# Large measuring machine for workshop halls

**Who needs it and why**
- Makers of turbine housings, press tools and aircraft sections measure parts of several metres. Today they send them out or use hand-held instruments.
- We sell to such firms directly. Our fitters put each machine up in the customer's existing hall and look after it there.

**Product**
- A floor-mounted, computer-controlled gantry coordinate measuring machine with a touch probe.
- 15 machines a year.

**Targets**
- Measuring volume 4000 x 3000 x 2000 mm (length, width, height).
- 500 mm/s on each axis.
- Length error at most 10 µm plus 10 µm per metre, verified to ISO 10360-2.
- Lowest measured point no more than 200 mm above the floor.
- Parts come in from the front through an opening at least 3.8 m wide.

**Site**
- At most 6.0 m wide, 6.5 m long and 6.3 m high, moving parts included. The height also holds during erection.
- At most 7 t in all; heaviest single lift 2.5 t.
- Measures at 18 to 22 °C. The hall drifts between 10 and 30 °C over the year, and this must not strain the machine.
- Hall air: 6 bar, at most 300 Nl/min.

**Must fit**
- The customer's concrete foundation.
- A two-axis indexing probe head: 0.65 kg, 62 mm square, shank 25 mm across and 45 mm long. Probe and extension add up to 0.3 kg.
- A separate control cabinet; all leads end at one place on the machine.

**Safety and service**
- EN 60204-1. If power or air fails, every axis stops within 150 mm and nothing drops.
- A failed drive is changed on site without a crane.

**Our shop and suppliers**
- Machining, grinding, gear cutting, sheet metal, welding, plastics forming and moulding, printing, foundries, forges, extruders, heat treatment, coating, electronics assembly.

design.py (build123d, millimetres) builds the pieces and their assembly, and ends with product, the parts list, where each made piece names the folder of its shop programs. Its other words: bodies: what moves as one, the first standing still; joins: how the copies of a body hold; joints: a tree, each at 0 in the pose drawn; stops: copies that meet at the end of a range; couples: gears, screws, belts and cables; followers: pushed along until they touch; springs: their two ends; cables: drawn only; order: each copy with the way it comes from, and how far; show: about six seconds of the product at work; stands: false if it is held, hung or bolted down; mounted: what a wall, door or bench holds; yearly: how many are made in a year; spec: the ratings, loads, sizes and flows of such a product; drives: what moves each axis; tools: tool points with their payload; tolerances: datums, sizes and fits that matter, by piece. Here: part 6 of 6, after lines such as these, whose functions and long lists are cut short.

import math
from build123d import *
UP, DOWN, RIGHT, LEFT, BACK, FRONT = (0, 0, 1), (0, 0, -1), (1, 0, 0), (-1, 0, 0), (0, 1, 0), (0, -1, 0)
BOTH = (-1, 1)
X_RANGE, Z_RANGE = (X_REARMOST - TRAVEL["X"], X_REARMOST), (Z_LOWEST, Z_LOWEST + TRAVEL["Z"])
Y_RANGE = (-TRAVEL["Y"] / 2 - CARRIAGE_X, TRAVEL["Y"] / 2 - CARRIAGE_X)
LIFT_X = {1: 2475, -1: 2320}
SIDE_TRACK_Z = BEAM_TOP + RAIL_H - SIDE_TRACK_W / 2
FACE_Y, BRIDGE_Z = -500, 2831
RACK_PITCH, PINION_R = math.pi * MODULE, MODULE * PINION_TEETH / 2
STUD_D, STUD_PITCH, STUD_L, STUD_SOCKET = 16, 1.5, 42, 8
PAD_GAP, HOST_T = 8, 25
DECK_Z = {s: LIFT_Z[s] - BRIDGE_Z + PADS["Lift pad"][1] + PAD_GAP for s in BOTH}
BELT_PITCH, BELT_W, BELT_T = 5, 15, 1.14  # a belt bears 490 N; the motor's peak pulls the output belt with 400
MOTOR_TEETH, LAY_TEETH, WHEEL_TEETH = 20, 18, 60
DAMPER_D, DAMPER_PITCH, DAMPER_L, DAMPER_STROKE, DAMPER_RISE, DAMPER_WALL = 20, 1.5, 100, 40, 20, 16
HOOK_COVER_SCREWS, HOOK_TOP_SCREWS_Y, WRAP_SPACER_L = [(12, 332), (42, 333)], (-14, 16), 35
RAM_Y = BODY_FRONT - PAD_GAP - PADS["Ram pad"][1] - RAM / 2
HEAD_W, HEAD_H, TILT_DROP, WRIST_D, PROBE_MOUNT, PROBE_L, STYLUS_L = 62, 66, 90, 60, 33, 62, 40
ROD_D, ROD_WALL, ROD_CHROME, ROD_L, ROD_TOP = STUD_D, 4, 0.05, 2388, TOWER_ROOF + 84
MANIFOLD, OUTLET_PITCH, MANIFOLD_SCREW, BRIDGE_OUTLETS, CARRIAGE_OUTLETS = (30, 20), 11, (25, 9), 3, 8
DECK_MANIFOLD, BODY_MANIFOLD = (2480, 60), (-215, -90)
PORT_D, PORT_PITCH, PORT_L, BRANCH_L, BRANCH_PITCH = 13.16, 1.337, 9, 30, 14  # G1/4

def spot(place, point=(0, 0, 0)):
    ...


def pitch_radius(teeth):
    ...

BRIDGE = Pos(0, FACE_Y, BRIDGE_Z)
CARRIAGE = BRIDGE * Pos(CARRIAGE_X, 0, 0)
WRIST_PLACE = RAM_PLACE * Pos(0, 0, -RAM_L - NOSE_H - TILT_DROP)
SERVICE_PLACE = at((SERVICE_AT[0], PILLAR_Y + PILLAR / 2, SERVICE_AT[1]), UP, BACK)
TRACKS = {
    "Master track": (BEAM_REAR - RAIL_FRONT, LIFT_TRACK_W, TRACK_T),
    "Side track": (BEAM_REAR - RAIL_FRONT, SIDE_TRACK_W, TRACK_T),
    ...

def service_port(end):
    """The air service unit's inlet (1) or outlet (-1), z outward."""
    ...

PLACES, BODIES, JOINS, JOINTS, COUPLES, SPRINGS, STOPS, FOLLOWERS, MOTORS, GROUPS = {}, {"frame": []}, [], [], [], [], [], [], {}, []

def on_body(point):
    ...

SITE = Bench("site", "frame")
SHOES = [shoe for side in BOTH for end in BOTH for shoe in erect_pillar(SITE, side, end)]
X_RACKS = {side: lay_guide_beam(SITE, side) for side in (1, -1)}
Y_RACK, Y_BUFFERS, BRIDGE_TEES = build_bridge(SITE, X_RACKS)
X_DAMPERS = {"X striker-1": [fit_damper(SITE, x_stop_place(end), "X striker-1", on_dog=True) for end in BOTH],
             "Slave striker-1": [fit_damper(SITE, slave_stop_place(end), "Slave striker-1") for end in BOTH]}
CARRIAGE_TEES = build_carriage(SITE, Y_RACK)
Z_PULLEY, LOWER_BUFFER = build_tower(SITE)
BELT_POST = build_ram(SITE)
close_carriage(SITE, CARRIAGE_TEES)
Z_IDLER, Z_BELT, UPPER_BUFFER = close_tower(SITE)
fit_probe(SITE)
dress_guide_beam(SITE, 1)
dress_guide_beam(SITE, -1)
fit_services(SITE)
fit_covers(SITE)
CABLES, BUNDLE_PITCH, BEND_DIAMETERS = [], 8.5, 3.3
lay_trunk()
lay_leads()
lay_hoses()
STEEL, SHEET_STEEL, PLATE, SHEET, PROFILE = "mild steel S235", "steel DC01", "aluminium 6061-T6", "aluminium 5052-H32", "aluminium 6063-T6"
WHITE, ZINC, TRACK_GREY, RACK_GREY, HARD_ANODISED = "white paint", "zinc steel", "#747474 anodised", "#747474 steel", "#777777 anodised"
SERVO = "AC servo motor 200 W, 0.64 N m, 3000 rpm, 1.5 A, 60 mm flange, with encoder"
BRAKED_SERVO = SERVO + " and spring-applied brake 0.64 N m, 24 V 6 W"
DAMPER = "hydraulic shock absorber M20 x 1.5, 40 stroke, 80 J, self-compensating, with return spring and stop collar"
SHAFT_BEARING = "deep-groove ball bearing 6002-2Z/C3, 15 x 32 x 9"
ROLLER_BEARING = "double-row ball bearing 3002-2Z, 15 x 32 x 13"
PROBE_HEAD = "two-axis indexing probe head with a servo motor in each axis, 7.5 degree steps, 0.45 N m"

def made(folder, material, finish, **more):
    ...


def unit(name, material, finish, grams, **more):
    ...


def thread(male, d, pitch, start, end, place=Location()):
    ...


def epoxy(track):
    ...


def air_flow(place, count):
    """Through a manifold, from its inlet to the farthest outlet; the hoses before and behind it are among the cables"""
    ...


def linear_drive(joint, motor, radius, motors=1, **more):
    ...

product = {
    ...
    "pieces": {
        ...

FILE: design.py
        "Spring seat": made("spring_seat", "steel C45", "blackened steel"),
        "Tower roof": made("tower_roof", PLATE, "aluminium"),
        "Buffer post": made("buffer_post", PLATE, "aluminium"),
        "Idler post": made("idler_post", PLATE, "aluminium"),
        "Idler": made("idler", PLATE, "aluminium"),
        "Idler flange": made("idler_flange", SHEET, "aluminium"),
        "Idler sleeve": made("idler_sleeve", "steel C45", "blackened steel"),
        "Idler spacer": made("idler_spacer", "steel C45", "blackened steel"),
        "Hanger spring": made("hanger_spring", "spring steel", "steel"),
        "Belt clamp": made("belt_clamp", PLATE, "aluminium"),
        "Scale anchor": made("scale_anchor", PLATE, "black anodised"),
        "Ram nose": made("ram_nose", PLATE, HARD_ANODISED),
        "End cap": made("end_cap", "ABS", "#757575 plastic"),
        "Hole cover": made("hole_cover", SHEET_STEEL, WHITE),
        "Support skirt": made("support_skirt", SHEET_STEEL, WHITE),
        "Skirt cheek": made("skirt_cheek", SHEET_STEEL, WHITE),
        "X tray": made("x_tray", SHEET_STEEL, WHITE),
        "Service box": made("service_box", SHEET_STEEL, WHITE),
        "Service lid": made("service_lid", SHEET_STEEL, WHITE),
        "Cable duct": made("cable_duct", SHEET_STEEL, WHITE),
        "Master hood": made("master_hood", SHEET, WHITE),
        "Master hood cheek": made("master_hood_cheek", SHEET, WHITE),
        "Slave hood": made("slave_hood", SHEET, WHITE),
        "Slave hood cheek": made("slave_hood_cheek", SHEET, WHITE),
        "Tower cover": made("tower_cover", SHEET, WHITE),
        "Tower lid": made("tower_lid", SHEET, WHITE),
        "Tower back": made("tower_back", SHEET, WHITE),
        "Tower flare": made("tower_flare", SHEET, WHITE),
        "Left wrap": made("left_wrap", SHEET, WHITE),
        "Upper wrap back": made("upper_wrap_back", SHEET, WHITE),
        "Lower wrap back": made("lower_wrap_back", SHEET, WHITE),
        "Right wrap": made("right_wrap", SHEET, WHITE),
        "Shield": made("shield", "ABS", "white plastic"),
        "Shield block": made("shield_block", "ABS", "white plastic"),
        "Anchor stud": {"bought": "ROD M24x110"},
        "Jack nut": {"bought": "ISO4035 M24"},
        "Washer M24": {"bought": "ISO7089 M24"},
        "Nut M24": {"bought": "ISO4032 M24"},
        "X scale": unit("steel tape scale, 20 um, with reference mark, 4130 long", "stainless steel 304", "stainless steel", 160),
        "Seat stud": {"bought": "ROD M24x120"},
        "Y scale": unit("steel tape scale, 20 um, with reference mark, 3120 long", "stainless steel 304", "stainless steel", 120),
        **{f"{track} epoxy": epoxy(track) for track in TRACKS},
        "Rack guide": unit("shoulder screw ISO 7379, 8 x 20, M6", "alloy steel 42CrMo4", "blackened steel", 15, threads=[thread(True, 6, 1, 0, -11)]),
        "Damper body": unit(DAMPER, "steel C45", "blackened steel", 170, threads=[thread(True, DAMPER_D, DAMPER_PITCH, 0, -DAMPER_L)]),
        "Damper rod": unit(DAMPER, "hardened shaft steel", "chrome", 30),
        "Damper nut": {"bought": "ISO4035 M20x1.5"},
        "Buffer": unit("rubber buffer 20 x 15 with M6 stud", "rubber NR", "black rubber", 12, threads=[thread(True, 6, 1, 0, -12)]),
        "Temperature sensor": unit("screw-on temperature sensor Pt1000", "aluminium 6061-T6", "aluminium", 6),
        "Chain end": unit("end bracket of a 60 mm cable chain", "PA6-GF30", "black plastic", 40),
        "Nut M4": {"bought": "ISO4032 M4"},
        "Dowel 16x30": {"bought": "ISO2338 16x30"},
        "Saddle foot": unit("rubber foot 35 x 30 with M6 stud", "rubber NR", "black rubber", 42, threads=[thread(True, 6, 1, 0, -12)]),
        "Nut M6": {"bought": "ISO4032 M6"},
        "Spring pin": unit("slotted pin ISO 8752 4 x 24, 4.5 across when free", "spring steel", "blackened steel", 1.5),
        "Dowel 6x20": {"bought": "ISO2338 6x20"},
        "Bearing 6002 inner ring": unit(SHAFT_BEARING, "bearing steel 100Cr6", "steel", 11),

        "Bearing 6002 outer ring": unit(SHAFT_BEARING, "bearing steel 100Cr6", "steel", 20),
        "Bearing 3002 inner ring": unit(ROLLER_BEARING, "bearing steel 100Cr6", "steel", 15),
        "Bearing 3002 outer ring": unit(ROLLER_BEARING, "bearing steel 100Cr6", "steel", 28),
        "Servo case": unit(BRAKED_SERVO, "aluminium 6061-T6", "dark grey paint", 1050),
        "Servo rotor": unit(BRAKED_SERVO, "steel C45", "steel", 350),
        "Z servo case": unit(SERVO, "aluminium 6061-T6", "dark grey paint", 600),
        "Z servo rotor": unit(SERVO, "steel C45", "steel", 300),
        "Motor belt": unit("steel-corded toothed belt HTD 425-5M-15", "TPU", "black rubber", 29),
        "Output belt": unit("steel-corded toothed belt HTD 5M, 85 teeth, 15 wide", "TPU", "black rubber", 29),
        "Pivot washer": unit("large washer ISO 7093 M10", "mild steel S235", "zinc steel", 12),
        "Jet": unit("sapphire orifice 0.25 in a brass mount 2 x 2", "brass C360", "brass", 0.05),
        "Hose tee": unit("push-in tee M5 for 4 mm hose", "brass C360", "nickel", 5, threads=[thread(True, 5, 0.8, 0, -5)]),
        "Lock nut": {"bought": "ISO4035 M16x1.5"},
        "Pad ball": {"bought": "BALL 10"},
        "Hose elbow": unit("push-in elbow M5 for 4 mm hose", "brass C360", "nickel", 4, threads=[thread(True, 5, 0.8, 0, -5)]),
        "Disc springs": unit("stack of 18 disc springs DIN 2093 A10", "spring steel", "blackened steel", 4),
        "Double disc springs": unit("stack of 10 pairs of disc springs DIN 2093 A10", "spring steel", "blackened steel", 4),
        "Triple disc springs": unit("stack of 7 triples of disc springs DIN 2093 A10", "spring steel", "blackened steel", 4),
        "Pad keeper": unit("shoulder screw ISO 7379, 4 x 25, M3", "alloy steel 42CrMo4", "blackened steel", 3, threads=[thread(True, 3, 0.5, 0, -6)]),
        "Limit switch": unit("inductive proximity sensor, 24 V 10 mA, PNP normally closed, range 3 mm on all metals", "PBT-GF30", "yellow plastic", 20),
        "Board spacer": unit("spacer 7 x 3.2 x 10", "brass C360", "nickel", 2.5),
        "Hose fitting": unit("push-in fitting M5 for 4 mm hose", "brass C360", "nickel", 4, threads=[thread(True, 5, 0.8, 0, -5)]),
        "Inlet fitting": unit("push-in fitting M10 for 8 mm hose", "brass C360", "nickel", 14, threads=[thread(True, 10, 1.5, 0, -10)]),
        "Cable clamp": unit("clamp DIN 3015-1 group 5 with a rubber insert, as cord grip", "PP", "black plastic", 110),
        "Earth lug": unit("ring terminal M5", "copper", "tin", 2),
        "Scale reader": unit("optical linear encoder read head 0.1 um, 5 V 0.15 A", "zinc", "dark grey paint", 35),
        "Reader shim": unit("peelable laminated shim 1.5, in layers of 0.05, for the read head", "stainless steel 304", "stainless steel", 9),
        "Wrap spacer": unit("hexagon spacer M4 x 35, male and female", "brass C360", "nickel", 12, threads=[thread(True, 4, 0.7, 0, -8), thread(False, 4, 0.7, WRAP_SPACER_L, WRAP_SPACER_L - 10)]),
        "Balance regulator": unit("venting precision air regulator 0.5 to 6 bar with check valve and pressure switch", "zinc", "grey paint", 150),
        "Brake valve": unit("3/2 solenoid valve 24 V 2 W, normally venting", "aluminium 6061-T6", "blue paint", 110),
        "Air tank": unit("air tank 2 l, 10 bar, on feet, with an adjustable throttle without check valve for 4 mm hose and a push-in fitting for 8 mm hose", "aluminium 6061-T6", "aluminium", 900),
        "Z chain end": unit("end bracket of a 30 mm cable chain", "PA6-GF30", "black plastic", 10),
        "Z scale": unit("steel tape scale, 20 um, with reference mark, 2160 long", "stainless steel 304", "steel", 85),
        "Rod seal": unit("low-friction pneumatic lip seal for a rod, 16 x 22 x 4, greased for life", "rubber NBR", "black rubber", 1),
        "Rod bush": unit("PTFE-lined plain bush ISO 3547, 16 x 18 x 15", "phosphor bronze", "bronze", 6),
        "Rod lock": unit("rod lock for 16 mm rod, closed by spring, opened by air, 1000 N", "aluminium 6061-T6", "aluminium", 420),
        "Piston seal": unit("low-friction pneumatic lip seal for a piston, 40 x 32 x 4, greased for life", "rubber NBR", "black rubber", 2),
        "Damping ring": unit("polyurethane damping ring 32 x 16.2 x 8, 70 Shore A", "TPU", "red plastic", 6),
        "Bearing 608 inner ring": {"bought": "BEARING 608"},
        "Bearing 608 outer ring": {"bought": "BEARING 608"},
        "Washer M8": {"bought": "ISO7089 M8"},
        "Nut M8": {"bought": "ISO4032 M8"},
        "Rod fitting": unit("push-in fitting, M16 x 1.5 female, for 8 mm hose", "brass C360", "nickel", 40, threads=[thread(False, ROD_D, STUD_PITCH, 1, -ROD_D)]),
        "Z belt": unit("steel-corded toothed belt HTD 4385-5M-15", "TPU", "black rubber", 300),
        "Head body": unit(PROBE_HEAD, "aluminium 6061-T6", "black paint", 430),
        "Head swivel": unit(PROBE_HEAD, "aluminium 6061-T6", "black paint", 170),
        "Head wrist": unit(PROBE_HEAD, "aluminium 6061-T6", "black paint", 50, threads=[thread(False, 8, 1.25, -PROBE_MOUNT, 10 - PROBE_MOUNT)]),
        "Touch probe": unit("touch trigger probe with adaptor, M8 and M2", "stainless steel 304", "stainless steel", 70, threads=[thread(True, 8, 1.25, 0, 8), thread(False, 2, 0.4, -PROBE_L, 5 - PROBE_L)]),
        "Stylus": unit("stylus M2, 40 long, 5 mm ruby ball", "stainless steel 304", "stainless steel", 2, threads=[thread(True, 2, 0.4, 0, 4)]),
        "Clinch nut": {"bought": "CLINCH M4"},
        "Air service unit": unit("air service unit G1/4: shut-off valve, 5 and 0.01 um filters, regulator, pressure switch", "aluminium 6061-T6", "grey paint", 1100,
                                 threads=[thread(False, PORT_D, PORT_PITCH, 0, -PORT_L - 3, service_port(end)) for end in BOTH]),
        "Power socket": unit("keyed hybrid motor socket M23, 9 poles 250 V 10 A: phases, earth, brake, encoder and screen", "zinc", "nickel", 70, threads=[thread(True, 25, 1.5, 0, -24)]),
        "Panel nut M25": unit("panel nut M25 x 1.5", "brass C360", "nickel", 10, threads=[thread(False, 25, 1.5, 0, 5)]),
        "Panel nut M32": unit("panel nut M32 x 1.5", "brass C360", "nickel", 15, threads=[thread(False, 32, 1.5, 0, 5)]),
        "Signal socket": unit("keyed panel socket, 100 poles 48 V 3 A", "zinc", "nickel", 130, threads=[thread(True, 32, 1.5, 0, -24)]),
        "Air inlet": unit("coupling plug G1/4, 7.2 bore, for the shop's air hose", "brass C360", "nickel", 25, threads=[thread(True, PORT_D, PORT_PITCH, 0, -PORT_L)]),
        "Air branch": unit("push-in Y fitting G1/4 for two 8 mm hoses", "brass C360", "nickel", 30, threads=[thread(True, PORT_D, PORT_PITCH, 0, -PORT_L)]),
        "Stop button": unit("emergency stop button 22 mm, two normally closed contacts, 24 V 2 A", "PA6", "red plastic", 60, threads=[thread(True, 22, 1, 0, -36)]),
        "Panel nut M22": unit("panel nut M22 x 1", "PA6", "black plastic", 3, threads=[thread(False, 22, 1, 0, 6)]),
        "Grommet": unit("rubber grommet 44", "rubber EPDM", "black rubber", 6),
        "Tapping screw": {"bought": "TAPPING 3.9x13"},
        "Button screw M4x10": {"bought": "ISO7380 M4x10"},
        "Button screw M4x8": {"bought": "ISO7380 M4x8"},
        "Button screw M5x12": {"bought": "ISO7380 M5x12"},
        "Button screw M6x12": {"bought": "ISO7380 M6x12"},
        "Button screw M8x20": {"bought": "ISO7380 M8x20"},
        "Cap screw M10x35": {"bought": "ISO4762 M10x35"},
        "Cap screw M12x30": {"bought": "ISO4762 M12x30"},
        "Cap screw M12x35": {"bought": "ISO4762 M12x35"},
        "Cap screw M3x12": {"bought": "ISO4762 M3x12"},
        "Cap screw M3x14": {"bought": "ISO4762 M3x14"},
        "Cap screw M3x16": {"bought": "ISO4762 M3x16"},
        "Cap screw M3x20": {"bought": "ISO4762 M3x20"},
        "Cap screw M4x12": {"bought": "ISO4762 M4x12"},
        "Cap screw M4x20": {"bought": "ISO4762 M4x20"},
        "Cap screw M4x30": {"bought": "ISO4762 M4x30"},
        "Cap screw M5x12": {"bought": "ISO4762 M5x12"},
        "Cap screw M5x16": {"bought": "ISO4762 M5x16"},
        "Cap screw M5x20": {"bought": "ISO4762 M5x20"},
        "Cap screw M5x30": {"bought": "ISO4762 M5x30"},
        "Cap screw M5x35": {"bought": "ISO4762 M5x35"},
        "Cap screw M6x20": {"bought": "ISO4762 M6x20"},
        "Cap screw M6x35": {"bought": "ISO4762 M6x35"},
        "Cap screw M6x40": {"bought": "ISO4762 M6x40"},
        "Cap screw M6x55": {"bought": "ISO4762 M6x55"},
        "Cap screw M6x60": {"bought": "ISO4762 M6x60"},
        "Cap screw M6x70": {"bought": "ISO4762 M6x70"},
        "Cap screw M8x35": {"bought": "ISO4762 M8x35"},
        "Cap screw M8x40": {"bought": "ISO4762 M8x40"},
        "Cap screw M8x55": {"bought": "ISO4762 M8x55"},
        "Hex screw M10x100": {"bought": "ISO4017 M10x100"},
        "Hex screw M8x70": {"bought": "ISO4017 M8x70"},
        "Set screw M4x10": {"bought": "ISO4026 M4x10"},
        "Set screw M8x8": {"bought": "ISO4026 M8x8"},
        "Set screw M8x30": {"bought": "ISO4026 M8x30"},
        "Sunk screw M5x12": {"bought": "ISO10642 M5x12"},
        "Sunk screw M5x20": {"bought": "ISO10642 M5x20"},
        "Sunk screw M6x25": {"bought": "ISO10642 M6x25"},
        "Sunk screw M6x30": {"bought": "ISO10642 M6x30"},
        "Sunk screw M6x35": {"bought": "ISO10642 M6x35"},
    },
    "bodies": BODIES,
    # Welds are MAG fillets on steel, TIG on aluminium and on sheet. Beams and saddles are stress-relieved before they are painted and their tracks laid.
    # Screws and nuts on the moving bodies get medium threadlocker, air threads a sealant
    "joins": JOINS,
    "tolerances": {"together": [["End plate", "Master inner wall"], ["End plate", "Slave inner wall"]]},
    "joints": [
        # Its weight and the mesh springs press the bridge onto its tracks; the pinions hook under their racks
        {"name": "X", "type": "slide", "on": "frame", "moves": "bridge", "at": (LIFT_X[1], FACE_Y, SIDE_TRACK_Z), "axis": BACK, "range": X_RANGE},
        {"name": "Y", "type": "slide", "on": "bridge", "moves": "carriage", "at": spot(CARRIAGE), "axis": RIGHT, "range": Y_RANGE},
        {"name": "Z", "type": "slide", "on": "carriage", "moves": "ram", "at": spot(CARRIAGE, (0, RAM_Y, 0)), "axis": UP, "range": Z_RANGE},
        {"name": "swivel", "type": "hinge", "on": "ram", "moves": "swivel", "at": spot(WRIST_PLACE), "axis": UP, "range": [-180, 180]},
        {"name": "tilt", "type": "hinge", "on": "swivel", "moves": "wrist", "at": spot(WRIST_PLACE), "axis": LEFT, "range": [0, 105]},
        *JOINTS,
    ],
    "stops": [
        *[{"joint": "X", "at": end, "between": [striker, damper]} for striker, dampers in X_DAMPERS.items() for end, damper in zip(X_RANGE, dampers)],
        *[{"joint": "Y", "at": end, "between": ["Y striker-1", buffer]} for end, buffer in zip(Y_RANGE, Y_BUFFERS)],
        *[{"joint": "Z", "at": end, "between": ["Ram head-1", buffer]} for end, buffer in zip(Z_RANGE, (LOWER_BUFFER, UPPER_BUFFER))],
        *STOPS,
    ],
    "followers": FOLLOWERS,
    "couples": [
        {"follows": "Z output", "drive": "Z", "ratio": -360 / (MOTOR_TEETH * BELT_PITCH), "between": [Z_PULLEY, BELT_POST], "belt": Z_BELT},
        {"follows": "Z idler", "drive": "Z output", "ratio": 1, "between": [Z_IDLER, Z_PULLEY], "belt": Z_BELT},
        *COUPLES,
    ],
    "springs": SPRINGS,
    "drives": [
        linear_drive("X", "X right", PINION_R, motors=2, brake=True),
        linear_drive("Y", "Y", PINION_R, brake=True),
        linear_drive("Z", "Z", pitch_radius(MOTOR_TEETH), peak=490, brake=True),  # the amplifier keeps to what the belt's teeth bear; the brake is the rod lock
        {"joint": "swivel", "by": ["Head body-1", "Head swivel-1"], "rated": 0.45, "peak": 0.45, "speed": 26, "brake": True},
        {"joint": "tilt", "by": ["Head swivel-1", "Head wrist-1"], "rated": 0.45, "peak": 0.45, "speed": 26, "brake": True},
    ],
    "tools": [{"on": "Head wrist-1", "at": spot(WRIST_PLACE, (0, 0, -PROBE_MOUNT - PROBE_L - STYLUS_L)), "payload_kg": 0.3}],
    # The controller stands in a cabinet of its own; its leads end at the service box.
    # The mains switch and the rails' breakers are in the cabinet, and each board has a fuse.
    # Rail               source                                        volts   amps
    # motor supplies     four servo amplifiers, a power socket each    200     1.5 each, 4.5 peak
    # motor brakes       brake outputs of amplifiers 1 to 3            24      0.25 each
    # earth              power sockets, then a 1.5 mm2 wire each to the frame, the bridge and the carriage
    # control            cabinet's supply, signal socket               24      2
    # readers            step-down converter on each board             5       1
    # air                air inlet, service unit and air branch        6 bar   300 Nl/min
    # Load                                driver or input                      cable
    # X right, X left, Y and Z motors,    amplifiers 1 to 4                    a hybrid cable each on a 9-pole socket of its own: 4 x 0.5 mm2,
    #   their encoders, X and Y brakes                                         the brake's pair, the encoder's pair and a screen
    # two X readers, two X limit switches saddle's board, scale inputs 1, 2    their leads, then the saddle's signal cable
    # Y and Z readers and limit switches  carriage's board, scale inputs 3, 4  their leads, then the carriage's signal cable
    # brake valve (opens the rod lock)    carriage's board, brake output       valve lead, in series with the balance regulator's pressure switch
    # head motors and touch probe         head controller, probe interface     head cable, through all three chains and the ram
    # three temperature sensors           temperature inputs                   their leads, to the boards and the signal socket
    # stop button, main pressure switch   safety relay                         their leads, to the signal socket
    # The safety relay makes a category 1 stop (EN 60204-1): the amplifiers brake all axes to rest within 45 mm, and 0.3 s later it cuts
    # their supply and all brake outputs. If the mains fail, springs close the brakes at once, and X stops within 110 mm, Y within 60.
    "cables": CABLES,
    "order": SITE.steps,
    "show": [
        {"move": {"X": -1000, "Y": -900, "Z": 500}, "seconds": 1.5},
        {"move": {"Z": -600}, "seconds": 1},
        {"move": {"Z": 400, "tilt": 90, "swivel": 90}, "seconds": 1},
        {"move": {"X": 1600, "Y": 1200, "Z": -200}, "seconds": 2},
        {"move": {"Y": 1400}, "seconds": 0.5},
        {"move": {"X": 0, "Y": 0, "Z": 0, "tilt": 0, "swivel": 0}, "seconds": 2},
    ],
    "stands": False,
    "mounted": SHOES,
    "spec": {"grams": 5800000, "flows": [
        {"of": "air", "bar": 6, "in": spot(SERVICE_PLACE * service_port(1), (0, 0, -PORT_L - 2)), "out": spot(SERVICE_PLACE * service_port(-1), (0, 0, -PORT_L - 2)), "bore": 6},
        air_flow(BRIDGE * Pos(*DECK_MANIFOLD, DECK_Z[1] + HOST_T), BRIDGE_OUTLETS),
        air_flow(CARRIAGE * on_body(BODY_MANIFOLD), CARRIAGE_OUTLETS),
    ]},
}
